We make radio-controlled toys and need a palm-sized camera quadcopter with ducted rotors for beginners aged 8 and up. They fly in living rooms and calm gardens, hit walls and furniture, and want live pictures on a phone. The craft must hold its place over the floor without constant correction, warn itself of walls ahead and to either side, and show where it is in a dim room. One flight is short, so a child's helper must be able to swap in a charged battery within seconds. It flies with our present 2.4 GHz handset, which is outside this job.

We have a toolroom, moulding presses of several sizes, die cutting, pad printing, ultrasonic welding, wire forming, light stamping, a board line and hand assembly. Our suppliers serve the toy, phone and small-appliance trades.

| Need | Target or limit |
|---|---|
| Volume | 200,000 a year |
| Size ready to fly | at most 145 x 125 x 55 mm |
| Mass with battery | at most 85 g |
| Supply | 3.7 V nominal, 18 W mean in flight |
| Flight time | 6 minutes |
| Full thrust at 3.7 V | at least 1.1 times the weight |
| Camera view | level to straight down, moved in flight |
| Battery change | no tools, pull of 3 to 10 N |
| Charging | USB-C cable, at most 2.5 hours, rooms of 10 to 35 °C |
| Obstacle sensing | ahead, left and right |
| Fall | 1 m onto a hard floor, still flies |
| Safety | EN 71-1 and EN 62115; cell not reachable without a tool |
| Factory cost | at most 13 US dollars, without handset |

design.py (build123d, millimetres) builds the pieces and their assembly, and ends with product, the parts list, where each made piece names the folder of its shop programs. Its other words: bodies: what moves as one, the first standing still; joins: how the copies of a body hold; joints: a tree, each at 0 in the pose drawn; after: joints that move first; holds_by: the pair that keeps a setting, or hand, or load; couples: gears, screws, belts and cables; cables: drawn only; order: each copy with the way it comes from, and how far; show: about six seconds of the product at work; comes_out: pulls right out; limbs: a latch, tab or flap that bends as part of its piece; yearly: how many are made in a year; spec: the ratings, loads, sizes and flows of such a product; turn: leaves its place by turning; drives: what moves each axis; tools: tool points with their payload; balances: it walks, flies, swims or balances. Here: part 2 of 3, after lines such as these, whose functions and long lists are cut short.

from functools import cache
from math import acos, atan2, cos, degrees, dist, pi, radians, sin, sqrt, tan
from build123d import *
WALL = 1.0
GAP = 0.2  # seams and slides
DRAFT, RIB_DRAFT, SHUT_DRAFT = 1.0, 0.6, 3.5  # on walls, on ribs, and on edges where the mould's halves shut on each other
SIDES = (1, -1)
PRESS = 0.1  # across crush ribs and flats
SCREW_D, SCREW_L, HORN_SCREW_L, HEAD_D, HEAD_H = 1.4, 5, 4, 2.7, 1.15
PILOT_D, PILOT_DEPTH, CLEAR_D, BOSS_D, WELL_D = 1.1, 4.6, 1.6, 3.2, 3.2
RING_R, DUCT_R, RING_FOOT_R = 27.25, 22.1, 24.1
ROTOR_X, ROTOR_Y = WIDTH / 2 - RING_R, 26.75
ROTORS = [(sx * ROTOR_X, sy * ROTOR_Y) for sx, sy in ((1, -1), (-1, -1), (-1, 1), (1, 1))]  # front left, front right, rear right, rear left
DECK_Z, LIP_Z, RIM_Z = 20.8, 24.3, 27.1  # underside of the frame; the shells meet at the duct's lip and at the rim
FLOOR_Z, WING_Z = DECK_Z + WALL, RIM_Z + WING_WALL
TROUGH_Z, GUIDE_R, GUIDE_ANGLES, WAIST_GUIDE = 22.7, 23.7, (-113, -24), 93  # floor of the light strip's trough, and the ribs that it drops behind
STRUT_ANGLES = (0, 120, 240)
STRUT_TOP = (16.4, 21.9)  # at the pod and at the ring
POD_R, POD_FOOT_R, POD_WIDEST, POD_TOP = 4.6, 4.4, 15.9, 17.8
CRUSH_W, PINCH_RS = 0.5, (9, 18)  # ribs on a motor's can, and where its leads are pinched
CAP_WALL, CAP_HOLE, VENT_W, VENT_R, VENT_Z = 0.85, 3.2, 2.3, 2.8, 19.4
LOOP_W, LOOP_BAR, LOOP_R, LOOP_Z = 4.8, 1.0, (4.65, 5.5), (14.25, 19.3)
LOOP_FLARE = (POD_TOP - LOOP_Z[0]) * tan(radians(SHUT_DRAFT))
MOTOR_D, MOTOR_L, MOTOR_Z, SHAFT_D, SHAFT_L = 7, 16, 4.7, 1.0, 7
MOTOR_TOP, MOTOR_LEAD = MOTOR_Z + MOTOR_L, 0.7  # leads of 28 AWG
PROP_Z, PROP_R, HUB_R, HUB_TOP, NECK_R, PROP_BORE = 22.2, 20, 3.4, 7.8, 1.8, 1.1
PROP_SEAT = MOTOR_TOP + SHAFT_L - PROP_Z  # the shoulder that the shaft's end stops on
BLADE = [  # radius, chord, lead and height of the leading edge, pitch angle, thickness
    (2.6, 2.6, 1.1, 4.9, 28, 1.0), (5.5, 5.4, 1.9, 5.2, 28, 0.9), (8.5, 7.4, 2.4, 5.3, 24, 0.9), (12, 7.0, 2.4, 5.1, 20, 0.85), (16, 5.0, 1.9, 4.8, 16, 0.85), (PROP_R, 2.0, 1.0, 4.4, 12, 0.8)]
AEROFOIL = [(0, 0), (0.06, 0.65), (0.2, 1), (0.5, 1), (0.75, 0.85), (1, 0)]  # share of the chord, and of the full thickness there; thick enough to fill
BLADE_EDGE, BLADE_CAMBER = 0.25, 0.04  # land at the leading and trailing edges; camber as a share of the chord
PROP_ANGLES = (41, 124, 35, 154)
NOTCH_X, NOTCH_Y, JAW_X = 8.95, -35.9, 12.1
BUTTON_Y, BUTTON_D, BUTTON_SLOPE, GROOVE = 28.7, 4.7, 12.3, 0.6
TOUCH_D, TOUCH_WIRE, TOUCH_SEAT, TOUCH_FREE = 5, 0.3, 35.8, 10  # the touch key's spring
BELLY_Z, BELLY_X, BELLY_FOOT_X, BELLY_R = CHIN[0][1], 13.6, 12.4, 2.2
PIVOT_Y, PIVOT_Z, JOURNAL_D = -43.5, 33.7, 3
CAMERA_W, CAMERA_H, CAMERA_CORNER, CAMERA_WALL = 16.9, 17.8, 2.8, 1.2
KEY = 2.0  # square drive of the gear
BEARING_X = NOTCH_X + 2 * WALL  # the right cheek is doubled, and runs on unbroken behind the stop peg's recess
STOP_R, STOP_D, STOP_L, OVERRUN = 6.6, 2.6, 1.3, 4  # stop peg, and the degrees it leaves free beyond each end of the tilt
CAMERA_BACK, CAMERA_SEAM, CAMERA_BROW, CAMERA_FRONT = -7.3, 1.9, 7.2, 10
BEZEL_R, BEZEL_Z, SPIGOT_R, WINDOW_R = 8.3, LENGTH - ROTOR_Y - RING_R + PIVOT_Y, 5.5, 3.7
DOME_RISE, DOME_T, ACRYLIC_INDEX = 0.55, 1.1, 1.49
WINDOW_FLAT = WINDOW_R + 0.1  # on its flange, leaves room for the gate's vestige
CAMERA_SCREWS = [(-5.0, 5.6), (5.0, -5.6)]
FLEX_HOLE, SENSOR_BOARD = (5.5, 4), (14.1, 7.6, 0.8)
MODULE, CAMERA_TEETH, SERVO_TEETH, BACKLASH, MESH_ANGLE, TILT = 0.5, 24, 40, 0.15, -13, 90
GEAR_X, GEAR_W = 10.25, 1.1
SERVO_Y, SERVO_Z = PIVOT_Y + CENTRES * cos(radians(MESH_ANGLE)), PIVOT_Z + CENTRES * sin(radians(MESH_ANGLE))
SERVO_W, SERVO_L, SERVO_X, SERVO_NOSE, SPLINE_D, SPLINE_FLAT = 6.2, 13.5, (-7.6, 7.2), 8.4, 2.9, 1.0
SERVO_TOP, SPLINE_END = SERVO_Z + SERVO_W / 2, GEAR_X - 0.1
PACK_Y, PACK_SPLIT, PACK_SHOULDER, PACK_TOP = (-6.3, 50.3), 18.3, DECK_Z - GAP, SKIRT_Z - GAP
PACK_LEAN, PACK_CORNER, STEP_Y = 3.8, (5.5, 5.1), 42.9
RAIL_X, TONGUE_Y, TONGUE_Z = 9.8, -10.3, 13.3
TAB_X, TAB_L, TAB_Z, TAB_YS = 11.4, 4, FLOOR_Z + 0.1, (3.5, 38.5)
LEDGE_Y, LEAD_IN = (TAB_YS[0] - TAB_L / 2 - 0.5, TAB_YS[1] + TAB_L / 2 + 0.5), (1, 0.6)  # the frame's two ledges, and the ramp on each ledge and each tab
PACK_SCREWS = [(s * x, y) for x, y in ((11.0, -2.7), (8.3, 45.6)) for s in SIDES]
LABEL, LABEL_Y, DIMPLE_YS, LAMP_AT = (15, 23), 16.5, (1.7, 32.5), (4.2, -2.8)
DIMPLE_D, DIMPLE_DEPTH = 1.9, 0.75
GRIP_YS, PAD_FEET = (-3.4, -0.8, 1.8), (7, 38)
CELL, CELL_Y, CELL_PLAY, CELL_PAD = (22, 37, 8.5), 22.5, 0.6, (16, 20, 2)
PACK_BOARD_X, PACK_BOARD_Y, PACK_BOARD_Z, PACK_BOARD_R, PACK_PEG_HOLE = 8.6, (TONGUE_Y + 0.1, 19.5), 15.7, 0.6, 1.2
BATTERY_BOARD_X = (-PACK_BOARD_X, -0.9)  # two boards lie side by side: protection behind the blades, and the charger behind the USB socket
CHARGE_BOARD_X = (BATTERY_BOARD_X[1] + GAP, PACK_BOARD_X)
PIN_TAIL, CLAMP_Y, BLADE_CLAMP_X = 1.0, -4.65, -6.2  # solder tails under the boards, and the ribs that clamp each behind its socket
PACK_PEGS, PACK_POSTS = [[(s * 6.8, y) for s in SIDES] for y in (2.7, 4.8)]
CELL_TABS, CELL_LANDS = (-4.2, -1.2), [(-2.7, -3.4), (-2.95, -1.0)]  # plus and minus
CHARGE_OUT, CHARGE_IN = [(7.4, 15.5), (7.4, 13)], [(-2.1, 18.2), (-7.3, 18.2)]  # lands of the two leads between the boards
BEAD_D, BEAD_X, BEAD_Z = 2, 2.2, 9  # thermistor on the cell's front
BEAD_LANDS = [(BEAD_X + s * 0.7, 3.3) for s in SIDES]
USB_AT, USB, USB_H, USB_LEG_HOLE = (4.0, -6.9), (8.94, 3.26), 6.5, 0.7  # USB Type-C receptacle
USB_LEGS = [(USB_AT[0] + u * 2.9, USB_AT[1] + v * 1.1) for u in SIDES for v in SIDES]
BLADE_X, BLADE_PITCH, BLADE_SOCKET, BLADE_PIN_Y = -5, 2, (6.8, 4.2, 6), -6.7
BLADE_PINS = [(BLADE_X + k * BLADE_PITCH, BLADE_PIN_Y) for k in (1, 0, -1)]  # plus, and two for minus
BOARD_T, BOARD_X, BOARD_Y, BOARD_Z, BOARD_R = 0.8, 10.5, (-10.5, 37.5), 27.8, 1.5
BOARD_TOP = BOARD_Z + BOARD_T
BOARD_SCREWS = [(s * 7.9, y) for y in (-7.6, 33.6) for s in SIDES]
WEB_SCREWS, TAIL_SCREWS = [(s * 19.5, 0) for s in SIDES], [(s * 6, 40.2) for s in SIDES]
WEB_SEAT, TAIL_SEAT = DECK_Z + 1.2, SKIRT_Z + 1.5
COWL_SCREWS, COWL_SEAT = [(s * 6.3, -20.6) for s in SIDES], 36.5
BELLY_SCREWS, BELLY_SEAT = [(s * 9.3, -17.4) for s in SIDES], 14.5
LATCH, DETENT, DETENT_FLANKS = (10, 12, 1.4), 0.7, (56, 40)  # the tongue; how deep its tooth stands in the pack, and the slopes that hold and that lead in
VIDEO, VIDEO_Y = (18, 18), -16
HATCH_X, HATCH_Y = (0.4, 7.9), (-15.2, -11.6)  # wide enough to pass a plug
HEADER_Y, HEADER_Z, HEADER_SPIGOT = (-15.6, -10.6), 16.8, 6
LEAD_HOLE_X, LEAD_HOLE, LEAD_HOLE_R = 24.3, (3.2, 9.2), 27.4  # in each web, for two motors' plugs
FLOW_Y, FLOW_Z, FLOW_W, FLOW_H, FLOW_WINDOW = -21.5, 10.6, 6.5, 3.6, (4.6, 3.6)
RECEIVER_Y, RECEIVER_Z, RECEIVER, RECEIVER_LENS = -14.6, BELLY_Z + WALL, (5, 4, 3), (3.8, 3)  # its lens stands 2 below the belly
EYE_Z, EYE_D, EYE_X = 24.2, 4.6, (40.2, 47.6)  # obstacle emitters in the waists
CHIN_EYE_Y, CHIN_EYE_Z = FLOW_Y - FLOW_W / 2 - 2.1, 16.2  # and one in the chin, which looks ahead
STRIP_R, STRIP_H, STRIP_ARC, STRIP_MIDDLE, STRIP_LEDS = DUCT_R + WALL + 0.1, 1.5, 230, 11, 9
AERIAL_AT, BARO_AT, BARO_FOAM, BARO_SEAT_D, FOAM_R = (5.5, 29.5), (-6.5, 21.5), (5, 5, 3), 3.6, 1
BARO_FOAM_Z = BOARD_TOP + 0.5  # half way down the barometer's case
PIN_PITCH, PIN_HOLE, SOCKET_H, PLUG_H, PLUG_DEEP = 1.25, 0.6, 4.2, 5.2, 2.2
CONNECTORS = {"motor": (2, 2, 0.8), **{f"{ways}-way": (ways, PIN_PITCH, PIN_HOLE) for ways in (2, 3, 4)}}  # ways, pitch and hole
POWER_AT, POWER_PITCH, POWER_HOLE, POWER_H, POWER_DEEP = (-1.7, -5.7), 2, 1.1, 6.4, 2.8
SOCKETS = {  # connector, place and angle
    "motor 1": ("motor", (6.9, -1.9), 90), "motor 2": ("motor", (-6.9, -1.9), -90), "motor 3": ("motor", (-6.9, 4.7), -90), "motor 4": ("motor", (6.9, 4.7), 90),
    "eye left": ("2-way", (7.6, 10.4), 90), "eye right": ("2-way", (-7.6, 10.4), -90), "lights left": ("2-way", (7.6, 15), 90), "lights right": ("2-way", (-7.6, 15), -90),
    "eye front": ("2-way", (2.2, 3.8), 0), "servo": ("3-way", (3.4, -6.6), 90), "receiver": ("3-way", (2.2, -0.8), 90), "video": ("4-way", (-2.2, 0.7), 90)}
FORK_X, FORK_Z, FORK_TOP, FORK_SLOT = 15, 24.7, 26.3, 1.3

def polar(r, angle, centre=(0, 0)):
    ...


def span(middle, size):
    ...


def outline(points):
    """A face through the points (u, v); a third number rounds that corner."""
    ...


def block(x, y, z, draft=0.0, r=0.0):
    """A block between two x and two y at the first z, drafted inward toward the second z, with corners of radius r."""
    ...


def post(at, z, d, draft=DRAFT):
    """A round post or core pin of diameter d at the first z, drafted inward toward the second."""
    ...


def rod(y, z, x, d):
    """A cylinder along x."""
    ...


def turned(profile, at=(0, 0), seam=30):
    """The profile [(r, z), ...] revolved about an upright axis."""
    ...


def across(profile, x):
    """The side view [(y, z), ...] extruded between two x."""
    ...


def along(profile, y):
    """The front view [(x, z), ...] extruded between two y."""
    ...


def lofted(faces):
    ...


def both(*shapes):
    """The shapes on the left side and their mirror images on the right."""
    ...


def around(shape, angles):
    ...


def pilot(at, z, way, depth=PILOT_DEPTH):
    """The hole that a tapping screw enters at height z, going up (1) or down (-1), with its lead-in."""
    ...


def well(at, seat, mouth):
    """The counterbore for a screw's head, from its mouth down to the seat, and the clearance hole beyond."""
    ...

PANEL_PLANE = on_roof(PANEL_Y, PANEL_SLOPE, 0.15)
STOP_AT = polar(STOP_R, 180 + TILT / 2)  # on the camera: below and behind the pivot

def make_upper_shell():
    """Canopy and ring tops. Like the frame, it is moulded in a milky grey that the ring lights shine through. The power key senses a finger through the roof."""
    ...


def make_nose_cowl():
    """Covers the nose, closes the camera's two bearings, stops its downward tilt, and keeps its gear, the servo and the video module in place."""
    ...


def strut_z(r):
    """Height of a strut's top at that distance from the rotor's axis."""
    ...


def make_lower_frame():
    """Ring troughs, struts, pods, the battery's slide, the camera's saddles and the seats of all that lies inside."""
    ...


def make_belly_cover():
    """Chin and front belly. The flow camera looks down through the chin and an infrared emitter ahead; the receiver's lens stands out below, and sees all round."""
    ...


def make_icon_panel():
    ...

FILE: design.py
# ---------------------------------------------------------------- rotors

def cap_vents():
    half, top = VENT_W / 2, MOTOR_TOP + 2
    lean = (top - VENT_Z) * tan(radians(SHUT_DRAFT))
    vent = across([(-half, VENT_Z, 1), (half, VENT_Z, 1), (half + lean, top), (-half - lean, top)], (2, 7))
    return around(vent & block((VENT_R, 8), (-3, 3), (VENT_Z - 0.1, top + 1), -SHUT_DRAFT), STRUT_ANGLES)


def make_motor_cap():
    """Centres the motor's top and keeps it from lifting out; three loops snap over the pod's barbs."""
    top, (inner, outer), (low, high) = MOTOR_TOP + CAP_WALL, LOOP_R, LOOP_Z
    with BuildPart() as loop:
        add(turned([(inner + LOOP_FLARE, low), (outer + LOOP_FLARE, low), (outer, high - 0.5), (POD_R - 0.4, high + 0.2), (POD_R - 0.4, POD_TOP + 0.1), (inner, POD_TOP + 0.1)], seam=180))
        add(block((0, 8), span(0, LOOP_W), (low, high + 1), DRAFT), mode=Mode.INTERSECT)
        add(block((1, 8), span(0, LOOP_W - 2 * LOOP_BAR), (low + LOOP_BAR, high + 1), -DRAFT), mode=Mode.SUBTRACT)
    with BuildPart() as cap:
        add(turned([(MOTOR_D / 2 + 0.25, POD_TOP + 0.1), (POD_R, POD_TOP + 0.1), (POD_R - 0.15, top, 0.8), (CAP_HOLE / 2, top), (CAP_HOLE / 2, MOTOR_TOP), (MOTOR_D / 2 + 0.03, MOTOR_TOP)], seam=0))
        add(around(loop.part, [angle + 60 for angle in STRUT_ANGLES]))
        add(cap_vents(), mode=Mode.SUBTRACT)
    return cap.part


def aerofoil(row, face):
    """Points (y, z) from the leading to the trailing edge at one station of a clockwise blade: on its back (1), its mean line (0) or its underside (-1)."""
    _, chord, lead, high, pitch, thick = row
    run, fall = polar(chord, pitch)
    return [(s * run - lead, high - s * fall + 4 * s * (1 - s) * BLADE_CAMBER * chord + face * (BLADE_EDGE + swell * (thick - BLADE_EDGE)) / 2) for s, swell in AEROFOIL]


@cache
def blade():
    with BuildPart() as part:
        for row in BLADE:
            back, under = aerofoil(row, 1), aerofoil(row, -1)
            with BuildSketch(Plane.YZ.offset(row[0])):
                with BuildLine():
                    Spline(*back)
                    Line(back[-1], under[-1])
                    Spline(*under[::-1])
                    Line(under[0], back[0])
                make_face()
        loft()
    return part.solid()


def make_propeller_cw():
    bore, vent = PROP_BORE / 2, 0.3
    with BuildPart() as propeller:
        with BuildSketch(Plane.XZ):
            with BuildLine():
                Polyline((HUB_R, 5.2), (HUB_R, 2.9), (HUB_R - 0.3, 1.9), (NECK_R + 0.1, 1.3), (NECK_R, 0), (bore + 0.2, 0), (bore, 0.4), (bore, PROP_SEAT), (vent, PROP_SEAT),
                         (vent, PROP_SEAT + 0.8), (0.5, HUB_TOP))
                TangentArc((HUB_R, 5.2), (0.5, HUB_TOP), tangent=(-0.05, 1))
            make_face()
        revolve(axis=Axis.Z)
        # three flats in the bore, which the shaft crushes
        flat = (SHAFT_D - PRESS) / 2
        add(around(along([(bore + 0.1, 0.4), (flat, 1.0), (flat, PROP_SEAT), (bore + 0.1, PROP_SEAT)], span(0, 0.8)), (0, 120, 240)))
        add(around(blade(), (0, 180)))
        add(post(polar(1.7, 60), (HUB_TOP, HUB_TOP - 1.1), 1.0, 5), mode=Mode.SUBTRACT)  # dimple that marks the hand
    return propeller.part


def make_propeller_ccw():
    with BuildPart() as propeller:
        add(mirror(make_propeller_cw(), Plane.XZ, mode=Mode.PRIVATE))
    return propeller.part


def make_motor_can():
    with BuildPart() as can:
        add(turned([(0, 0), (MOTOR_D / 2, 0), (MOTOR_D / 2, MOTOR_L, 0.3), (1.3, MOTOR_L), (1.3, MOTOR_L + 0.5), (0, MOTOR_L + 0.5)]))
        add(post((0, 0), (1.5, MOTOR_L + 1), SHAFT_D + 0.04, 0), mode=Mode.SUBTRACT)
    return can.part


def make_motor_shaft():
    with BuildPart() as shaft:
        add(post((0, 0), (1.5, MOTOR_L + SHAFT_L), SHAFT_D, 0))
        chamfer(shaft.edges().sort_by(Axis.Z)[-1], 0.15)
    return shaft.part


# ---------------------------------------------------------------- camera and tilt drive

def camera_section(z, inset=0.0, corner=CAMERA_CORNER):
    x, y, c = CAMERA_W / 2 - inset, CAMERA_H / 2 - inset, corner - 0.59 * inset
    return Plane.XY.offset(z) * outline([(x, y - c), (x - c, y), (c - x, y), (-x, y - c), (-x, c - y), (c - x, -y), (x - c, -y), (x, c - y)])


def camera_back(inset=0.0):
    lean, edge = 0.12, 0.9
    return lofted([camera_section(CAMERA_BACK + inset, inset + lean + edge - 0.55 * inset), camera_section(CAMERA_BACK + edge + 0.42 * inset, inset + lean),
                   camera_section(0, inset), camera_section(CAMERA_SEAM + inset, inset)])


def camera_front(inset=0.0):
    return lofted([camera_section(CAMERA_SEAM - inset, inset), camera_section(CAMERA_BROW - 0.2 * inset, inset + 0.12), camera_section(CAMERA_FRONT - inset, 0.7 * inset + 1.2, CAMERA_CORNER + 1.6)])


def corner_boss(at, z, d):
    """A boss that runs into the housing's cut corner."""
    return block((-d / 2, 8), span(0, d), z, -RIB_DRAFT, d / 2 - 0.1).rotate(Axis.Z, 135 if at[0] < 0 else -45).translate((*at, 0))


def key_socket():
    return block((CAMERA_W / 2 - 2.2, 2 * CAMERA_W), span(0, KEY), span(0, KEY))


def make_camera_back():
    """Rear half of the housing, with the journal and the stop peg on the right, and a square socket for the gear on the left."""
    with BuildPart() as inside:
        add([corner_boss(at, (CAMERA_SEAM, CAMERA_BACK), WELL_D + 2.2 * WALL) for at in CAMERA_SCREWS])
        add(block((CAMERA_W / 2 - 1.8, CAMERA_W), (-2.1, 2.1), (CAMERA_SEAM, CAMERA_BACK), -RIB_DRAFT))
        add(camera_back(WALL / 2), mode=Mode.INTERSECT)
    with BuildPart() as back:
        add(camera_back())
        add(camera_back(CAMERA_WALL), mode=Mode.SUBTRACT)
        add(inside.part)
        add([well(at, CAMERA_SEAM - WALL, CAMERA_BACK - 0.1) for at in CAMERA_SCREWS], mode=Mode.SUBTRACT)
        add(block(*[span(0, size) for size in FLEX_HOLE], (CAMERA_BACK - 0.1, CAMERA_BACK + CAMERA_WALL + 0.1), r=0.4), mode=Mode.SUBTRACT)
        add(key_socket(), mode=Mode.SUBTRACT)
        add(rod(0, 0, (WALL / 2 - CAMERA_W / 2, -BEARING_X - GAP), JOURNAL_D))
        add(rod(*STOP_AT, (WALL / 2 - CAMERA_W / 2, -CAMERA_W / 2 - STOP_L), STOP_D))
        chamfer(back.edges().filter_by(GeomType.CIRCLE).filter_by_position(Axis.X, -CAMERA_W, -NOTCH_X), GAP)
    return back.part


def make_camera_front():
    seat = CAMERA_SEAM + SENSOR_BOARD[2]
    with BuildPart() as inside:
        add([corner_boss(at, (CAMERA_SEAM, CAMERA_FRONT), BOSS_D) for at in CAMERA_SCREWS])
        add(both(*[block((5.8, CAMERA_W), span(y, 1.2), (seat, CAMERA_FRONT), -RIB_DRAFT) for y in (-1.7, 1.7)]))  # seat the module
        add(camera_front(WALL / 2), mode=Mode.INTERSECT)
    with BuildPart() as front:
        add(camera_front())
        add(camera_front(CAMERA_WALL), mode=Mode.SUBTRACT)
        add(inside.part)
        add([pilot(at, CAMERA_SEAM, 1) for at in CAMERA_SCREWS], mode=Mode.SUBTRACT)
        add(post((0, 0), (CAMERA_FRONT + 0.1, CAMERA_SEAM - 1), 2 * SPIGOT_R, 0) & block((-9, 9), (-9, 9), (CAMERA_FRONT - WALL - 0.6, 20)), mode=Mode.SUBTRACT)
    return front.part


def make_lens_bezel():
    """Round front of the camera, with its raised ring; the spigot is cemented into the housing."""
    face, back, spigot = BEZEL_Z - 0.35, BEZEL_Z - 1.4, SPIGOT_R - GAP / 2
    with BuildPart() as bezel:
        add(turned([(BEZEL_R, CAMERA_FRONT), (BEZEL_R, BEZEL_Z - 0.6), (BEZEL_R - 0.4, BEZEL_Z), (7.5, BEZEL_Z), (7.25, face), (7.0, face), (6.85, face + 0.25), (6.55, face + 0.25), (6.4, face),
                    (WINDOW_R, face), (WINDOW_R, back), (spigot - WALL, back), (spigot - WALL, CAMERA_FRONT - 1.2), (spigot - 0.3, CAMERA_FRONT - 1.2), (spigot, CAMERA_FRONT - 0.9),
                    (spigot, back), (6.9, back), (7.0, CAMERA_FRONT)]))
    return bezel.part


def make_lens_window():
    """A hollow dome without optical power: its inner face is curved just so much more as its thickness asks."""
    back, r, apex = BEZEL_Z - 1.4, WINDOW_R - GAP / 2, BEZEL_Z - 0.05
    outer = (r ** 2 + DOME_RISE ** 2) / (2 * DOME_RISE)
    inner, clear = outer - DOME_T * (ACRYLIC_INDEX - 1) / ACRYLIC_INDEX, r - WALL
    hollow = clear, apex - DOME_T - inner + sqrt(inner ** 2 - clear ** 2)
    with BuildPart() as window:
        with BuildSketch(Plane.XZ):
            with BuildLine():
                Line((0, apex), (0, apex - DOME_T))
                TangentArc((0, apex - DOME_T), hollow, tangent=(1, 0))
                Polyline(hollow, (clear + 0.1, back - WALL), (r + 0.7, back - WALL), (r + 0.7, back), (r, back), (r, apex - DOME_RISE))
                TangentArc((0, apex), (r, apex - DOME_RISE), tangent=(1, 0))
            make_face()
        revolve(axis=Axis.Z)
        split(bisect_by=Plane.XZ.offset(WINDOW_FLAT), keep=Keep.BOTTOM)
    return window.part


def make_camera_module():
    seat = CAMERA_SEAM + SENSOR_BOARD[2]
    with BuildPart() as module:
        add(block(span(0, SENSOR_BOARD[0]), span(0, SENSOR_BOARD[1]), (CAMERA_SEAM, seat)))
        add(block((-3.7, 3.7), (-3.7, 3.7), (seat, seat + 3.5), r=0.6))
        add(turned([(0, seat + 3.5), (3.6, seat + 3.5), (3.6, seat + 4.5), (4.2, seat + 5), (4.2, CAMERA_FRONT - GAP), (2.4, CAMERA_FRONT - GAP), (1.2, CAMERA_FRONT - 1), (0, CAMERA_FRONT - 0.7)]))
    return module.part


def sector(teeth, angles, hub):
    """Involute teeth at those angles on a sector with a round hub; 20 degree pressure angle."""
    pitch, alpha = MODULE * teeth / 2, radians(20)
    base, root, tip = pitch * cos(alpha), pitch - 1.25 * MODULE, pitch + MODULE

    def half(r):
        roll = acos(min(base / r, 1))
        return degrees((pi * MODULE / 2 - BACKLASH / 2) / (2 * pitch) + tan(alpha) - alpha - tan(roll) + roll)

    radii = [root + (tip - root) * k / 4 for k in range(5)]
    with BuildSketch() as sketch:
        with BuildLine():
            last = (0, 0)
            for angle in angles:
                rise, fall = [[polar(r, angle + s * half(r)) for r in radii] for s in (-1, 1)]
                Line(last, rise[0])
                Spline(*rise)
                Line(rise[-1], fall[-1])
                Spline(*fall[::-1])
                last = fall[0]
            Line(last, (0, 0))
        make_face()
        Circle(hub)
    return sketch.sketch


TEETH_USED = TILT * CAMERA_TEETH // 360 + 1


def make_camera_gear():
    """Sector, left journal and square key with four crush ribs in one; its z is the product's x."""
    step, root = 360 / CAMERA_TEETH, CAMERA_W / 2
    with BuildPart() as gear:
        with BuildSketch(Plane.XY.offset(GEAR_X)):
            add(sector(CAMERA_TEETH, [MESH_ANGLE + step * (k + 0.5) for k in range(-TEETH_USED, 1)], 2.8))
        extrude(amount=GEAR_W, dir=(0, 0, 1))
        add(post((0, 0), (GEAR_X, root), JOURNAL_D, 0))
        add(block(span(0, KEY - PRESS / 2), span(0, KEY - PRESS / 2), (root, root - 2)))
        chamfer(gear.edges().group_by(Axis.Z)[0], 0.3)
        rib = [((KEY + PRESS) / 2, root), ((KEY + PRESS) / 2, root - 1.2), (KEY / 2 - GAP, root - 1.7)]
        add(around(along(rib + [(-x, z) for x, z in rib[::-1]], span(0, CRUSH_W)), (0, 90)))
    return gear.part


def spline(z, less=0.0):
    """The servo's output, with a flat."""
    return post((0, 0), z, SPLINE_D - less, 0) & block((-3, SPLINE_FLAT - less / 2), (-3, 3), z)


def make_servo_gear():
    """Sector on the servo's flatted output, held by a screw."""
    with BuildPart() as gear:
        with BuildSketch(Plane.XY.offset(GEAR_X)):
            add(sector(SERVO_TEETH, [MESH_ANGLE + 180 + k * 360 / SERVO_TEETH for k in range(TEETH_USED)], 2.8))
        extrude(amount=GEAR_W, dir=(0, 0, 1))
        add(post((0, 0), (GEAR_X, SERVO_NOSE + 0.3), 5, 0))
        add([spline((SERVO_NOSE, SPLINE_END), -PRESS), well((0, 0), SPLINE_END + WALL, GEAR_X + GEAR_W + 0.1)], mode=Mode.SUBTRACT)
    return gear.part


def make_servo_case():
    with BuildPart() as case:
        add(block(span(0, SERVO_W), (SERVO_W / 2 - SERVO_L, SERVO_W / 2), SERVO_X, r=0.5))
        add(post((0, 0), (SERVO_X[1], SERVO_NOSE), SERVO_W - 0.4, 0))
        add(post((0, 0), (SERVO_NOSE - 4, SERVO_NOSE), SPLINE_D + 0.06, 0), mode=Mode.SUBTRACT)
    return case.part


def make_servo_output():
    with BuildPart() as output:
        add(post((0, 0), (SERVO_NOSE - 4, SERVO_NOSE + 0.3), SPLINE_D, 0))
        add(spline((SERVO_NOSE + 0.3, SPLINE_END)))
        add(pilot((0, 0), SPLINE_END, -1, HORN_SCREW_L - GAP), mode=Mode.SUBTRACT)
    return output.part


# ---------------------------------------------------------------- battery pack

def pack_plan(z, inset=0.0):
    down = (PACK_TOP - z) / (PACK_TOP - BELLY_Z)
    x = BELLY_FOOT_X + (BELLY_X - 0.1 - BELLY_FOOT_X) * (z - BELLY_Z) / (DECK_Z - BELLY_Z) - inset
    front, rear = PACK_Y[0] + 0.3 * down + inset, PACK_Y[1] - PACK_LEAN * down - 1.02 * inset
    dx, dy = [size - 0.59 * inset for size in PACK_CORNER]
    return Plane.XY.offset(z) * outline([(x, front), (x, rear - dy), (x - dx, rear), (dx - x, rear), (-x, rear - dy), (-x, front)])


@cache
def tub_body(inset=0.0):
    top = PACK_SPLIT + inset
    with BuildPart() as part:
        add(lofted([pack_plan(BELLY_Z + inset, inset), pack_plan(top, inset)]))
        fillet(part.edges().group_by(Axis.Z)[0].sort_by(Axis.Y)[1:], BELLY_R - inset)
        add(block(span(0, 2 * (RAIL_X - inset)), (TONGUE_Y + inset, PACK_Y[0] + 3), (top, TONGUE_Z + inset), DRAFT))
    return part.solid()


def socket_notch(z):
    return block(span(BLADE_X, BLADE_SOCKET[0] + GAP), (TONGUE_Y - 0.3, TONGUE_Y + BLADE_SOCKET[1] + GAP), z)


def board_notch():
    """The boards' front edges lie on the tub's front wall, and the lid's wall closes on them."""
    return block(span(0, 2 * (PACK_BOARD_X + 0.1)), (TONGUE_Y - 0.3, TONGUE_Y + WALL + 0.3), (PACK_BOARD_Z, PACK_SPLIT + 1), -DRAFT)


def make_battery_tub():
    """The cell is taped to its floor, free of the walls; the tongue's floor lies clear below the sockets' solder tails."""
    with BuildPart() as inside:
        for x, y in PACK_SCREWS:
            out = (0 if x > 0 else 180) if y < 0 else (48 if x > 0 else 132)
            add(block((-BOSS_D / 2, 6), span(0, BOSS_D), (PACK_SPLIT, 4), -RIB_DRAFT, BOSS_D / 2 - 0.1).rotate(Axis.Z, out).translate((x, y, 0)))
        front, rear = span(CELL_Y, CELL[1] + 2 * CELL_PLAY)
        add(both(block((5.4, 15), (front - 1.3, front), (PACK_BOARD_Z, 4), -RIB_DRAFT)))  # cell's flat stops, and seats for the boards
        add(across([(rear - 0.05, 4), (rear + 0.05, 11), (rear + 0.5, 12), (rear + 1, 12), (rear + 1.1, 4)], (-9, 9)) & block((-4.5, 4.5), (rear - 1, rear + 2), (12, 4), -RIB_DRAFT))
        add([block(span(x, 2.6), (CLAMP_Y - 0.9, CLAMP_Y + 0.45), (PACK_BOARD_Z, 4), -RIB_DRAFT) for x in (USB_AT[0], BLADE_CLAMP_X)])
        add(tub_body(WALL / 2), mode=Mode.INTERSECT)
    with BuildPart() as tub:
        add(tub_body())
        add(tub_body(WALL), mode=Mode.SUBTRACT)
        add(inside.part)
        add([pilot(at, PACK_SPLIT, -1) for at in PACK_SCREWS], mode=Mode.SUBTRACT)
        add([post(at, (PACK_BOARD_Z - 0.1, PACK_BOARD_Z + 1.2), PACK_PEG_HOLE - 0.1, 3) for at in PACK_PEGS])
        add(board_notch(), mode=Mode.SUBTRACT)
        # finger grooves, backed inside from the front wall to the cell's stops, and two pads
        add(block((-8, 8), (GRIP_YS[0] - 2, GRIP_YS[-1] + 1.6), (BELLY_Z + 0.5, BELLY_Z + WALL + 0.4)) - inside.part)
        add([block((-7, 7), span(y, 1.6), (BELLY_Z - 0.1, BELLY_Z + 0.4), 25) for y in GRIP_YS], mode=Mode.SUBTRACT)
        add(both(post(PAD_FEET, (BELLY_Z + 0.1, BELLY_Z - 0.7), 2.4, 20)))
    return tub.part


@cache
def lid_body(inset=0.0):
    """Skirt and shoulders, the raised rail and the raised rear end."""
    low, top, lean = PACK_SPLIT - inset, PACK_TOP - 1.1 * inset, RIB_DRAFT
    plan = lofted([pack_plan(PACK_SPLIT, inset + up * tan(radians(DRAFT))).translate((0, 0, up)) for up in (-2, 8)])
    with BuildPart() as part:
        add(block((-20, 20), (-20, 60), (low, PACK_SHOULDER - inset)))
        add(block((-20, 20), (STEP_Y + inset, 60), (low, top), DRAFT))
        add(plan, mode=Mode.INTERSECT)
        add(block(span(0, 2 * (RAIL_X - inset)), (TONGUE_Y + inset, STEP_Y + 2), (low, top), lean))
    return part.solid()


def tab_windows(higher=0.0):
    return both(*[block((RAIL_X - 0.06, TAB_X), span(y, TAB_L), (PACK_SPLIT, TAB_Z + higher)) for y in TAB_YS])

def tab(y):
    """One of the pack's left tabs, with a ramp under its front."""
    (front, rear), (long, high) = span(y, TAB_L), LEAD_IN
    return across([(front, TAB_Z + high), (front + long, TAB_Z), (rear, TAB_Z), (rear, PACK_TOP), (front, PACK_TOP)], (RAIL_X - 0.5, TAB_X))


def make_battery_lid():
    board_top = PACK_BOARD_Z + BOARD_T
    with BuildPart() as inside:
        add([post(at, (PACK_SPLIT, PACK_TOP), WELL_D + 2.4 * WALL, -RIB_DRAFT) for at in PACK_SCREWS])
        add(lid_body(WALL / 2), mode=Mode.INTERSECT)
    with BuildPart() as lid:
        add(lid_body())
        add(lid_body(1.1 * WALL), mode=Mode.SUBTRACT)
        add(inside.part)
        add(tab_windows(), mode=Mode.SUBTRACT)
        add(both(*[tab(y) for y in TAB_YS]))
        add([well(at, PACK_SPLIT + WALL, PACK_TOP + 0.1) for at in PACK_SCREWS], mode=Mode.SUBTRACT)
        # a lip ahead of the USB socket and a rib behind each socket hold the boards down when a plug is pulled
        add(block((BLADE_X + BLADE_SOCKET[0] / 2 + GAP, PACK_BOARD_X), (TONGUE_Y + 0.04, TONGUE_Y + WALL + 0.08), (board_top, PACK_SPLIT + 0.3)))
        add([block(span(x, wide), span(CLAMP_Y, WALL), (board_top, PACK_TOP - 0.6), -RIB_DRAFT) for x, wide in ((USB_AT[0], 7), (BLADE_CLAMP_X, 2.6))])
        # ribs that press on the cell's pad, posts on the boards, lips that find the tub
        add([block((-7, 7), span(y, 1.2), (BELLY_Z + WALL + CELL[2] + 0.7 * CELL_PAD[2], PACK_TOP - 0.6), -RIB_DRAFT) for y in (CELL_Y + 2, CELL_Y + 13.5)])
        add([post(at, (board_top, PACK_TOP - 0.6), 1.5, -DRAFT) for at in PACK_POSTS])
        add(both(block((11.1, 12.15), span(CELL_Y - 2, 14), (PACK_SHOULDER - 0.5, PACK_SPLIT - 0.9)), block((12, 12.9), span(CELL_Y - 2, 14), (PACK_SHOULDER - 0.5, PACK_SPLIT))))
        add([post((0, y), (PACK_TOP - WALL, PACK_TOP - DIMPLE_DEPTH - WALL), 3.6, 30) for y in DIMPLE_YS])
        # openings, label recess, the seam line at the raised end, and the detent's dimples
        add(socket_notch((PACK_SPLIT - 1, PACK_TOP + 1)), mode=Mode.SUBTRACT)
        add(block(span(USB_AT[0], USB[0] + GAP), span(USB_AT[1], USB[1] + GAP), (PACK_TOP - 2, PACK_TOP + 1), r=1.3), mode=Mode.SUBTRACT)
        add(post(LAMP_AT, (PACK_TOP + 1, PACK_TOP - 2), 1.0, 0), mode=Mode.SUBTRACT)
        add(block(span(0, LABEL[0]), span(LABEL_Y, LABEL[1]), (PACK_TOP - 0.15, PACK_TOP + 0.1), -60, 0.6), mode=Mode.SUBTRACT)
        add(across([(STEP_Y - 0.9, PACK_TOP + 0.05), (STEP_Y - 0.1, PACK_TOP - GAP), (STEP_Y - 0.05, PACK_TOP + 0.05)], span(0, 2 * RAIL_X + 1)), mode=Mode.SUBTRACT)
        lean = 90 - DETENT_FLANKS[0]
        add([post((0, y), (PACK_TOP + 0.1, PACK_TOP - DIMPLE_DEPTH), DIMPLE_D + 0.2 * tan(radians(lean)), lean) for y in DIMPLE_YS], mode=Mode.SUBTRACT)
    return lid.part


def make_cell():
    with BuildPart() as cell:
        Box(*CELL, align=(Align.CENTER, Align.CENTER, Align.MIN))
        fillet(cell.edges().filter_by(Axis.Y), 1.5)
    return cell.part


def foam_pad(size):
    with BuildPart() as pad:
        with BuildSketch():
            RectangleRounded(*size[:2], FOAM_R)
        extrude(amount=size[2])
    return pad.part


def make_cell_pad():
    return foam_pad(CELL_PAD)


def make_barometer_foam():
    return foam_pad(BARO_FOAM)


def pack_board(x, peg, pins_at, hole):
    with BuildPart() as board:
        add(block(x, PACK_BOARD_Y, (0, BOARD_T), r=PACK_BOARD_R))
        add([post(peg, (0, BOARD_T), PACK_PEG_HOLE, 0), *[post(at, (0, BOARD_T), hole, 0) for at in pins_at]], mode=Mode.SUBTRACT)
    return board.part


def make_battery_board():
    return pack_board(BATTERY_BOARD_X, PACK_PEGS[1], BLADE_PINS + CELL_LANDS, POWER_HOLE)


def make_charge_board():
    return pack_board(CHARGE_BOARD_X, PACK_PEGS[0], USB_LEGS, USB_LEG_HOLE)


def make_thermistor():
    with BuildPart() as bead:
        add(block(span(0, BEAD_D + 0.4), (-BEAD_D, 0), span(0, 3), r=0.7))
    return bead.part


def make_usb_socket():
    """Upright USB Type-C receptacle: mouth 8.34 x 2.56, tongue 6.69 x 0.7."""
    with BuildPart() as socket:
        add(block(span(0, USB[0]), span(0, USB[1]), (0, USB_H), r=1.3))
        add(block(span(0, 8.34), span(0, 2.56), (1, USB_H), r=1.1), mode=Mode.SUBTRACT)
        add(block(span(0, 6.69), span(0, 0.7), (1, USB_H - 1)))
        add([post((x - USB_AT[0], y - USB_AT[1]), (0, -BOARD_T - PIN_TAIL), USB_LEG_HOLE - GAP, 0) for x, y in USB_LEGS])
    return socket.part


def blades(y, z, thick):
    return [block(span(k * BLADE_PITCH, thick), y, z) for k in (-1, 0, 1)]


def make_blade_socket():
    with BuildPart() as socket:
        add(block(span(0, BLADE_SOCKET[0]), (0, BLADE_SOCKET[1]), (0, BLADE_SOCKET[2])))
        add(blades((0, 3.4), (0.8, BLADE_SOCKET[2]), 0.5), mode=Mode.SUBTRACT)
        add([post((x - BLADE_X, y - TONGUE_Y), (0, -BOARD_T - PIN_TAIL), POWER_HOLE - GAP, 0) for x, y in BLADE_PINS])
    return socket.part


def make_blade_header():
    with BuildPart() as header:
        add(block(span(0, BLADE_SOCKET[0]), HEADER_Y, (HEADER_Z, DECK_Z)))
        add(block(span(0, HEADER_SPIGOT + PRESS), HATCH_Y, (DECK_Z, FLOOR_Z + 1)))
        chamfer(header.edges().group_by(Axis.Z)[-1], 0.3)
        add(blades((HEADER_Y[1], TONGUE_Y + 3), (HEADER_Z + 0.9, DECK_Z - 0.3), 0.4))
    return header.part


# ---------------------------------------------------------------- electronics

def pins(ways, pitch=PIN_PITCH):
    return [(k - (ways - 1) / 2) * pitch for k in range(ways)]


def socket_pins(name):
    kind, at, angle = SOCKETS[name]
    return [polar(u, angle, at) for u in pins(*CONNECTORS[kind][:2])]


POWER_PINS = [(POWER_AT[0] + u, POWER_AT[1]) for u in pins(2, POWER_PITCH)]


def make_flight_board():
    with BuildPart() as board:
        add(block(span(0, 2 * BOARD_X), BOARD_Y, (0, BOARD_T), r=BOARD_R))
        for places, d in ((BOARD_SCREWS, CLEAR_D), (POWER_PINS, POWER_HOLE), *[(socket_pins(name), CONNECTORS[kind][2]) for name, (kind, _, _) in SOCKETS.items()]):
            add([post(at, (0, BOARD_T), d, 0) for at in places], mode=Mode.SUBTRACT)
    return board.part


def socket_size(ways, pitch, deep=PLUG_DEEP):
    return (ways + 0.6) * pitch + 1, deep + 1


def plug_body(ways, pitch, deep, z, grip=0.0):
    """A plug's housing with its key."""
    with BuildPart() as plug:
        add(block(span(0, (ways + 0.6) * pitch + grip), span(0, deep + grip), z))
        add(block(span(0, pitch), (0, deep / 2 + 0.5), (z[0] + 1, z[1])))
    return plug.part


def board_socket(ways, pitch, hole, deep=PLUG_DEEP, high=SOCKET_H):
    with BuildPart() as socket:
        add(block(*[span(0, size) for size in socket_size(ways, pitch, deep)], (0, high)))
        add(plug_body(ways, pitch, deep, (0.9, high)), mode=Mode.SUBTRACT)
        add([post((u, 0), (0, -BOARD_T - 0.7), hole - 0.2, 0) for u in pins(ways, pitch)])
    return socket.part


def make_socket(kind):
    return board_socket(*CONNECTORS[kind])


def make_plug(kind):
    return plug_body(*CONNECTORS[kind][:2], PLUG_DEEP, (0.9, PLUG_H), 0.02)


def make_power_socket():
    return board_socket(2, POWER_PITCH, POWER_HOLE, POWER_DEEP, POWER_H - 1.4)


def make_power_plug():
    return plug_body(2, POWER_PITCH, POWER_DEEP, (0.9, POWER_H), 0.02)


def make_touch_spring():
    """The power key's electrode: soldered to the flight board, and pressed against the roof."""
    with BuildPart() as spring:
        with BuildSketch():
            Circle(TOUCH_D / 2)
            Circle(TOUCH_D / 2 - TOUCH_WIRE, mode=Mode.SUBTRACT)
        extrude(amount=TOUCH_SEAT - BOARD_TOP)
    return spring.part


def make_video_module():
    """Stands upright, with its chips toward the tail and the two flex sockets high on its faces, open upward."""
    front, rear = span(0, BOARD_T)
    with BuildPart() as module:
        add(block(span(0, VIDEO[0]), (front, rear), (0, VIDEO[1])))
        add([block((-7, 0), (rear, rear + 1), (5, 12)), block((1.5, 6.5), (rear, rear + 1), (4, 9)), block((2.2, 7), (rear, rear + 1.1), (12, 15))])
        add(block((-2.2, 2.2), (front - 1.1, front), (12, 15)))
    return module.part


def make_flow_camera():
    with BuildPart() as camera:
        add(block(span(0, FLOW_W), span(0, FLOW_W), (0, FLOW_H), r=0.4))
        add(turned([(0, -1.4), (1.6, -1.4, 0.6), (1.6, 0), (0, 0)]))
    return camera.part


def make_ir_receiver():
    """The cone in the tip of its lens turns level light from all sides up onto the chip."""
    r, tip = RECEIVER_LENS[0] / 2, -RECEIVER_LENS[1]
    with BuildPart() as receiver:
        add(block(span(0, RECEIVER[0]), span(0, RECEIVER[1]), (0, RECEIVER[2]), r=0.3))
        add(turned([(0, tip + 0.9), (0.9, tip), (r, tip, 0.9), (r, 0), (0, 0)]))
    return receiver.part


def make_emitter_shroud():
    """A black tube over a 3 mm lamp, which keeps its beam off the rings."""
    long, r, bore = EYE_X[1] - EYE_X[0], (EYE_D - GAP) / 2, 1.58
    with BuildPart() as shroud:
        add(turned([(bore, 0), (r - 0.2, 0), (r, 0.3), (r, long), (bore, long)]))
    return shroud.part


def make_emitter():
    with BuildPart() as lamp:
        add(turned([(0, 0), (1.9, 0), (1.9, 1), (1.5, 1), (1.5, 5.16, 1.45), (0, 5.16)]))
        add([block(span(0, 0.5), span(s * 1.27, 0.5), (0, -4)) for s in SIDES])
    return lamp.part


def make_light_strip():
    """A springy ribbon that stands on edge in the trough, between the duct's wall and the guides."""
    r = STRIP_R
    with BuildPart() as strip:
        with BuildSketch(Plane.XZ.rotated((0, 0, -STRIP_ARC / 2))):
            add(outline([(r, 0), (r + 0.25, 0), (r + 0.25, STRIP_H), (r, STRIP_H)]))
        revolve(axis=Axis.Z, revolution_arc=STRIP_ARC)
        add(around(block((r + 0.2, r + 0.7), span(0, 1.6), (0.35, 1.15)), [u * (STRIP_ARC - 10) / (STRIP_LEDS - 1) for u in pins(STRIP_LEDS, 1)]))
    return strip.part


def make_screw(length=SCREW_L):
    r, head = SCREW_D / 2, HEAD_D / 2
    with BuildPart() as screw:
        add(turned([(0, -length), (0.15, -length), (r, 1.1 - length), (r, 0), (head, 0), (head, 0.67), (0.95, HEAD_H), (0, HEAD_H)]))
        add(around(block((-0.75, 0.75), (-0.18, 0.18), (0.5, 2)), (0, 90)), mode=Mode.SUBTRACT)
    return screw.part


# ---------------------------------------------------------------- assembly

CAMERA = Location(Plane((0, PIVOT_Y, PIVOT_Z), x_dir=(1, 0, 0), z_dir=(0, -1, 0)))
CAMERA_AXLE, SERVO_AXLE = [Location(Plane((0, y, z), x_dir=(0, 1, 0), z_dir=(1, 0, 0))) for y, z in ((PIVOT_Y, PIVOT_Z), (SERVO_Y, SERVO_Z))]
EYES = [Location(Plane((s * EYE_X[0], 0, EYE_Z), x_dir=(0, 0, 1), z_dir=(s, 0, 0))) for s in SIDES]
EYES += [Location(Plane((0, CHIN_EYE_Y, CHIN_EYE_Z), x_dir=(0, 0, 1), z_dir=(0, -1, 0)))]
OUTWARD = [0 if x > 0 else 180 for x, y in ROTORS]
STRIP_ANGLES = [out + STRIP_MIDDLE * (1 if x * y > 0 else -1) for out, (x, y) in zip(OUTWARD, ROTORS)]
UPWARD_SCREWS = [(*at, z) for places, z in ((WEB_SCREWS, WEB_SEAT), (TAIL_SCREWS, TAIL_SEAT), (COWL_SCREWS, COWL_SEAT), (BELLY_SCREWS, BELLY_SEAT)) for at in places]


def socket_places(kind):
    return [Location((*at, BOARD_TOP), angle) for its_kind, at, angle in SOCKETS.values() if its_kind == kind]


if __name__ == "__main__":
    cap, can, shaft, screw = make_motor_cap(), make_motor_can(), make_motor_shaft(), make_screw()
    clockwise, anticlockwise, strip, shroud, emitter = make_propeller_cw(), make_propeller_ccw(), make_light_strip(), make_emitter_shroud(), make_emitter()
    sockets, plugs = [{kind: make(kind) for kind in CONNECTORS} for make in (make_socket, make_plug)]
    assembly = Compound(children=[
        Location() * make_lower_frame(),  # Lower frame-1
        Location() * make_upper_shell(),  # Upper shell-1
        Location() * make_nose_cowl(),  # Nose cowl-1
        Location() * make_belly_cover(),  # Belly cover-1
        Location(PANEL_PLANE) * make_icon_panel(),  # Icon panel-1
        *[Location((*at, MOTOR_Z)) * can for at in ROTORS],  # Motor can
        *[Location((*at, MOTOR_Z)) * shaft for at in ROTORS],  # Motor shaft
        *[Location((*at, 0), out) * cap for at, out in zip(ROTORS, OUTWARD)],  # Motor cap
        *[Location((*ROTORS[k], PROP_Z), PROP_ANGLES[k]) * clockwise for k in (0, 2)],  # Propeller CW
        *[Location((*ROTORS[k], PROP_Z), PROP_ANGLES[k]) * anticlockwise for k in (1, 3)],  # Propeller CCW
        CAMERA * make_camera_back(),  # Camera back-1
        CAMERA * make_camera_front(),  # Camera front-1
        CAMERA * make_lens_bezel(),  # Lens bezel-1
        CAMERA * make_lens_window(),  # Lens window-1
        CAMERA * make_camera_module(),  # Camera module-1
        CAMERA_AXLE * make_camera_gear(),  # Camera gear-1
        SERVO_AXLE * make_servo_gear(),  # Servo gear-1
        SERVO_AXLE * make_servo_case(),  # Servo case-1
        SERVO_AXLE * make_servo_output(),  # Servo output-1
        SERVO_AXLE * Pos(0, 0, SPLINE_END + WALL) * make_screw(HORN_SCREW_L),  # Servo screw-1
        Location() * make_battery_tub(),  # Battery tub-1
        Location() * make_battery_lid(),  # Battery lid-1
        Location((0, CELL_Y, BELLY_Z + WALL)) * make_cell(),  # Cell-1
        Location((0, CELL_Y + 7.5, BELLY_Z + WALL + CELL[2])) * make_cell_pad(),  # Cell pad-1
        Location((BEAD_X, CELL_Y - CELL[1] / 2, BEAD_Z)) * make_thermistor(),  # Thermistor-1
        Location((0, 0, PACK_BOARD_Z)) * make_battery_board(),  # Battery board-1
        Location((0, 0, PACK_BOARD_Z)) * make_charge_board(),  # Charge board-1
        Location((*USB_AT, PACK_BOARD_Z + BOARD_T)) * make_usb_socket(),  # USB socket-1
        Location((BLADE_X, TONGUE_Y, PACK_BOARD_Z + BOARD_T)) * make_blade_socket(),  # Blade socket-1
        Location((BLADE_X, 0, 0)) * make_blade_header(),  # Blade header-1
        Location((0, 0, BOARD_Z)) * make_flight_board(),  # Flight board-1
        Location((0, BUTTON_Y, BOARD_TOP)) * make_touch_spring(),  # Touch spring-1
        Location((*BARO_AT, BARO_FOAM_Z)) * make_barometer_foam(),  # Barometer foam-1
        Location((*POWER_AT, BOARD_TOP)) * make_power_socket(),  # Power socket-1
        Location((*POWER_AT, BOARD_TOP)) * make_power_plug(),  # Power plug-1
        *[place * sockets["motor"] for place in socket_places("motor")],  # Socket motor
        *[place * sockets["2-way"] for place in socket_places("2-way")],  # Socket 2-way
        *[place * sockets["3-way"] for place in socket_places("3-way")],  # Socket 3-way
        *[place * sockets["4-way"] for place in socket_places("4-way")],  # Socket 4-way
        *[place * plugs["motor"] for place in socket_places("motor")],  # Plug motor
        *[place * plugs["2-way"] for place in socket_places("2-way")],  # Plug 2-way
        *[place * plugs["3-way"] for place in socket_places("3-way")],  # Plug 3-way
        *[place * plugs["4-way"] for place in socket_places("4-way")],  # Plug 4-way
        Location((0, VIDEO_Y, FLOOR_Z)) * make_video_module(),  # Video module-1
        Location((0, FLOW_Y, FLOW_Z)) * make_flow_camera(),  # Flow camera-1
        Location((0, RECEIVER_Y, RECEIVER_Z)) * make_ir_receiver(),  # IR receiver-1
        *[place * shroud for place in EYES],  # Emitter shroud
        *[place * Pos(0, 0, -1) * emitter for place in EYES],  # IR emitter
        *[Location((*at, TROUGH_Z), angle) * strip for at, angle in zip(ROTORS, STRIP_ANGLES)],  # Light strip
        *[Location(at, (180, 0, 0)) * screw for at in UPWARD_SCREWS],  # Shell screw
        *[Location((*at, BOARD_TOP)) * screw for at in BOARD_SCREWS],  # Board screw
        *[Location((*at, PACK_SPLIT + WALL)) * screw for at in PACK_SCREWS],  # Battery screw
        *[CAMERA * Location((*at, CAMERA_SEAM - WALL), (180, 0, 0)) * screw for at in CAMERA_SCREWS],  # Camera screw
    ])


# ---------------------------------------------------------------- wiring
# VBAT, 3.7 V, 5 A hovering and 9 A at full throttle on a full cell: cell -> two 22 AWG leads -> battery board -> blade socket -> blade header -> two 22 AWG leads -> power plug -> flight board.
#   The pack's AP9101C cuts at 0.2 V over two switches: at about 20 A, above the 13 A surge after a flip and within the cell's 25 A in pulses.
# USB, 5 V, 0.35 A, with the pack taken out: USB socket -> charge board -> two 28 AWG leads -> battery board and its switches -> cell. A TVS array guards the socket's CC lines.
#   A TP4056 charges while the thermistor on the cell reads 8 to 44 C. It gives 0.34 A, two hours a charge
# 3.0 V, 0.1 A: the flight board's regulator, which the touch key starts and the controller holds on; it feeds controller, gyro, barometer, radio and receiver.
# Motors 1 to 4, 2.1 A at full throttle and up to 6 A blocked: VBAT, one CSD16301Q2 (5 A, 20 A pulsed) and a 10 mOhm shunt each, over two 28 AWG leads under the wide strut
#   to a 6 A plug. Each shunt has an analogue input of its own; when one shows over 3.5 A for 50 ms, the controller stops all four motors.
# Tilt servo, 0.2 A, and video module, 0.25 A: VBAT through one high-side switch that comes on with the 3.0 V rail, over a 3-core and a 4-core lead; both cameras hang on the video module by flex.
# Light strips, 60 mA a side: VBAT through resistors, switched low, over 2-way plugs; each rear strip passes the supply on to the front one.
# Infrared emitters left, right and ahead, 20 mA each: the same, pulsed in turn at 38 kHz by a timer. Infrared receiver: 3-core lead.
# Pin 1 of every plug is plus, and takes the red lead, or the white one of an anticlockwise motor.
# There are no brakes or encoders. The emergency stop is a radio command that takes all four gates low; pull-downs hold them there in reset.
PLUG_TOP, FINE_LEAD, POWER_LEAD = BOARD_TOP + PLUG_H, 0.35, 1.2
UP, DOWN, AFT, AHEAD = [0, 0, 1], [0, 0, -1], [0, 1, 0], [0, -1, 0]


def cable(d, colour, points, sx=1, sy=1):
    """Points are (place, direction) on the airframe, or (place, direction, body); sx and sy mirror them."""
    flip = lambda v: [round(sx * v[0], 2), round(sy * v[1], 2), round(v[2], 2)]
    return {"d": d, "finish": f"{colour} plastic", "through": [[p[2] if len(p) > 2 else "airframe", flip(p[0]), flip(p[1])] for p in points]}


def into_plug(x, y, r):
    """Up along the canopy's wall, and over into a plug from above."""
    return [((x + 2 * r + 1.0, y, BOARD_TOP + 1.5), (-0.35, 0, 1)), ((x + 2 * r, y, PLUG_TOP), (-0.15, 0, 1)), ((x + r, y, PLUG_TOP + r), (-1, 0, 0)), ((x, y, PLUG_TOP), DOWN)]


def motor_lead(k, pole, colour):
    """Out of the pod's port, along the wide strut's channel, through the hollow web and a fork."""
    (x, y), angle = ROTORS[k], STRUT_ANGLES[1]
    sx, sy, slope = (1 if x > 0 else -1), (1 if y < 0 else -1), (STRUT_TOP[1] - STRUT_TOP[0]) / (DUCT_R - POD_R)
    lane = sx * sy * pole  # the leads are mirrored from side to side, but the sockets are turned round
    centre = polar(MOTOR_LEAD / 2 * lane, angle + 90, (ROTOR_X, -ROTOR_Y))
    radial = [(1.5, MOTOR_Z - MOTOR_LEAD / 2, 1, -0.2), (3.2, 4.1, 1, 0), (5.3, 6.2, 0, 1), (5.3, 12.8, 0, 1), (6.9, strut_z(6.9) - 1.6, 1, slope),
              (21.5, strut_z(21.5) - 1.6, 1, slope), (25, DECK_Z - 0.5, 1, 0), (LEAD_HOLE_R, FLOOR_Z + 0.4, 0, 1)]
    points = [((*polar(u, angle, centre), z), (*polar(du, angle), dz)) for u, z, du, dz in radial]
    kind, (plug_x, plug_y), _ = SOCKETS[f"motor {k + 1}"]
    beside = -lane * MOTOR_LEAD / 2
    points += [((21, -3.4 + beside, FORK_Z + 0.3), (-1, 0, 0.1)), ((FORK_X, sy * plug_y + beside, FORK_Z + 0.3), (-1, 0, 0.2)),
               *into_plug(abs(plug_x), sy * plug_y - lane * CONNECTORS[kind][1] / 2, 3 * MOTOR_LEAD)]
    return cable(MOTOR_LEAD, colour, points, sx, sy)


def eye_lead(sx, pole, colour):
    x, y = SOCKETS["eye left"][1]
    lane = -sx * pole
    beside = 0.25 * lane
    return cable(FINE_LEAD, colour, [((EYE_X[0] - 5, 1.27 * lane, EYE_Z), (-1, 0, 0)), ((29, 0.8 + beside, 25.8), (-1, 0.1, 0.1)), ((22, 5.4 + beside, 26.2), (-1, 0.9, 0)),
                                     ((FORK_X, y + beside, FORK_Z + 0.3), (-1, 0, 0.1)), *into_plug(x, y + lane * PIN_PITCH / 2, 1.3)], sx)


def in_trough(angle, pole, way, out=0.45):
    """A point of a light strip's lead beside the front left duct's wall, running anticlockwise (1) or clockwise (-1)."""
    return (*polar(STRIP_R + out, angle, (ROTOR_X, -ROTOR_Y)), TROUGH_Z + STRIP_H / 2 + 0.3 * pole), (*polar(way, angle + 90), 0)


def light_lead(sx, pole, colour):
    """From the rear strip's tail end, round the duct's wall to its plug."""
    x, y = SOCKETS["lights left"][1]
    y, end = -y + sx * pole * PIN_PITCH / 2, -STRIP_ARC / 2 - STRIP_MIDDLE
    ring = [in_trough(end, pole, -1, 0.15), *[in_trough(angle, pole, -1) for angle in (-145, -170, -195)]]
    return cable(FINE_LEAD, colour, [*ring, ((13.6, y - 1, 26.2), (-0.7, 0.5, 0.7)), *into_plug(x, y, 1.1)], sx, -1)


def light_link(sx, pole, colour):
    """From the rear strip to the front one, across the web."""
    (x, y, z), (dx, dy, _) = in_trough(STRIP_ARC / 2 - STRIP_MIDDLE, pole, 1, 0.15)
    return cable(FINE_LEAD, colour, [((x, y, z), (dx, dy, 0)), ((x - 4.5, 0, z), AFT), ((x, -y, z), (-dx, dy, 0))], sx)


def ribbon(name, colours, points):
    """Cores that lie side by side across the craft, and fan out along it into their plug from above."""
    x, y = SOCKETS[name][1]
    return [cable(FINE_LEAD, colour, [*[((p[0] + u, *p[1:]), way) for p, way in points], ((x + u / 2, (y + pin[1]) / 2 - 0.6, PLUG_TOP + 3.2), (0, 0.45, -1)), ((*pin, PLUG_TOP), DOWN)])
            for colour, u, pin in zip(colours, pins(len(colours), FINE_LEAD + 0.05), socket_pins(name))]


HATCH, HEADER = sum(HATCH_Y) / 2, sum(HEADER_Y) / 2 - 0.1
CELL_END, PACK_BOARD_TOP = CELL_Y - CELL[1] / 2, PACK_BOARD_Z + BOARD_T
POLES = ((1, "red"), (-1, "black"))
CABLES = [
    *[motor_lead(k, pole, colour) for k in range(4) for pole, colour in zip(SIDES, ("white", "black") if k % 2 else ("red", "blue"))],
    *[lead(sx, pole, colour) for lead in (eye_lead, light_lead, light_link) for sx in SIDES for pole, colour in POLES],
    # cell to battery board, charge board to battery board, thermistor to charge board
    *[cable(POWER_LEAD, colour, [((tab_x, CELL_END, 10 - 0.6 * pole), AHEAD), ((x, y, 14.8), UP), ((x, y, PACK_BOARD_Z), UP)]) for tab_x, (x, y), (pole, colour) in zip(CELL_TABS, CELL_LANDS, POLES)],
    *[cable(MOTOR_LEAD, colour, [((*start, PACK_BOARD_TOP), UP), (((start[0] + end[0]) / 2, (start[1] + end[1]) / 2, PACK_BOARD_TOP + 4 - 0.5 * pole), (end[0] - start[0], end[1] - start[1], 0)),
                                 ((*end, PACK_BOARD_TOP), DOWN)]) for start, end, (pole, colour) in zip(CHARGE_OUT, CHARGE_IN, POLES)],
    *[cable(FINE_LEAD, "white", [((x, CELL_END - BEAD_D / 2, BEAD_Z + 1.5), UP), ((x, y, PACK_BOARD_Z), UP)]) for x, y in BEAD_LANDS],
    # blade header to flight board
    *[cable(POWER_LEAD, colour, [((BLADE_X + 1.5 * pole, HEADER, FLOOR_Z + 1), UP), ((BLADE_X + 1.5 * pole, HEADER, BOARD_TOP + POWER_H), UP),
                                 (((BLADE_X + POWER_AT[0]) / 2 + 1.25 * pole, (HEADER + POWER_AT[1]) / 2, BOARD_TOP + POWER_H + 4), (0.4, 1, 0)),
                                 ((POWER_AT[0] + pole * POWER_PITCH / 2, POWER_AT[1], BOARD_TOP + POWER_H), DOWN)]) for pole, colour in POLES],
    # servo, beside the nose camera's flex and over the video module
    *ribbon("servo", ("red", "brown", "orange"), [((1.5, SERVO_Y + SERVO_W / 2, 29), AFT), ((1.5, -22, 31.8), UP), ((3, -21, 38), (0, 0.3, 1)), ((3, VIDEO_Y, 41.2), AFT)]),
    # video module's supply and serial line
    *ribbon("video", ("red", "black", "yellow", "white"), [((0.8, VIDEO_Y + 0.5, 35), (0, 1, 0.5)), ((0.8, -7, 39.8), AFT)]),
    # infrared receiver and the chin's emitter, through the hatch, long enough to be drawn up as the belly cover goes on
    *ribbon("receiver", ("red", "black", "grey"), [((1.5, RECEIVER_Y, RECEIVER_Z + RECEIVER[2]), UP), ((5.4, HATCH + 1, DECK_Z - 2), UP), ((5.4, HATCH + 1, PLUG_TOP), UP), ((4.8, -6, 38.6), (-0.3, 1, 0))]),
    *[cable(FINE_LEAD, colour, [((-1.27 * pole, CHIN_EYE_Y + 5, CHIN_EYE_Z), AFT), ((3.6 - 0.2 * pole, -16, CHIN_EYE_Z), (0.8, 1, 0)), ((6.9 - 0.2 * pole, HATCH + 1, DECK_Z - 1), UP),
                                ((6.9 - 0.2 * pole, HATCH + 1, PLUG_TOP), UP), ((6.2 - 0.2 * pole, -5, 38.6), (-0.2, 1, 0)), ((pin[0] + 0.6, pin[1] - 1, PLUG_TOP + 3.2), (-0.3, 0.6, -1)), ((*pin, PLUG_TOP), DOWN)])
      for (pole, colour), pin in zip(POLES, socket_pins("eye front"))],
    # flex of the flow camera, which is plugged from above, and of the nose camera; each has a slack loop, the latter a fold over the servo that pays out as the camera tilts
    cable(0.2, "#c8821e", [((2.5, FLOW_Y + 2.3, FLOW_Z + FLOW_H), UP), ((2.7, -18.2, 15.4), AFT), ((3, -15.4, 12), AFT), ((3.2, HATCH - 0.4, DECK_Z - 4), UP), ((3.2, HATCH - 0.4, DECK_Z + 2), UP),
                           ((4, HATCH + 0.2, FLOOR_Z + 16), UP), ((4.6, VIDEO_Y + 1.9, FLOOR_Z + 17), AHEAD), ((4.6, VIDEO_Y + 1, FLOOR_Z + 15), DOWN)]),
    cable(0.2, "#c8821e", [((0, PIVOT_Y - CAMERA_SEAM, PIVOT_Z), AFT, "camera"), ((0, PIVOT_Y - CAMERA_BACK, PIVOT_Z), AFT, "camera"),
                           ((0, -29.5, 43), AFT), ((0, -24.5, 39.5), AFT), ((0, -20, 42), AFT), ((0, VIDEO_Y - 1, FLOOR_Z + 15), DOWN)]),
    # aerials, 31 long: control radio and Wi-Fi
    cable(0.6, "white", [((*AERIAL_AT, BOARD_TOP), UP), ((AERIAL_AT[0], AERIAL_AT[1] - 2.5, BOARD_TOP + 3), AHEAD), ((0.6, 12, 35), (-0.1, -1, 0.2)), ((0, 0.5, 36), AHEAD)]),
    cable(0.6, "black", [((-8, VIDEO_Y + 0.4, 34), AFT), ((-8, -12, 37.5), (0, 1, 1)), ((-7, -4, 39.6), AFT), ((-5, 13, 37.6), (0.1, 1, -0.15))]),
]


GREY, DARK, BLACK = "#b9babd plastic", "#3c3d3f plastic", "#161617 plastic"
MOTOR = "coreless brushed DC motor 7 x 16, 3.7 V 2.1 A, 18000 rpm a volt, 0.58 ohm"
SERVO = "micro servo 1.7 g, 3.7 V 0.2 A, 0.015 N m"
ROTOR_NAMES = ("front left rotor", "front right rotor", "rear right rotor", "rear left rotor")
PROPELLERS = ("Propeller CW-1", "Propeller CCW-1", "Propeller CW-2", "Propeller CCW-2")
SERVO_RATIO = CAMERA_TEETH / SERVO_TEETH
FRAME = "Lower frame-1"
PACK_TRAVEL, LATCH_LIFT = 55, 4.8


def copies(name, last, first=1):
    return [f"{name}-{k}" for k in range(first, last + 1)]


def connectors(half):
    return [copy for kind in CONNECTORS for copy in copies(f"{half} {kind}", len(socket_places(kind)))] + [f"Power {half.lower()}-1"]


def made(name, material, finish):
    return {name: {"folder": name.lower().replace(" ", "_"), "material": material, "finish": finish}}


def put(what, way, travel):
    return {"put": [what] if isinstance(what, str) else what, "from": way, "travel": travel}


product = {
    "name": "Mini ducted camera quadcopter",
    "yearly": 200000,
    "balances": True,
    "pieces": {
        **made("Lower frame", "ABS", "#a4a5a8 plastic"), **made("Upper shell", "ABS", GREY), **made("Nose cowl", "ABS", GREY), **made("Belly cover", "ABS", "#a4a5a8 plastic"),
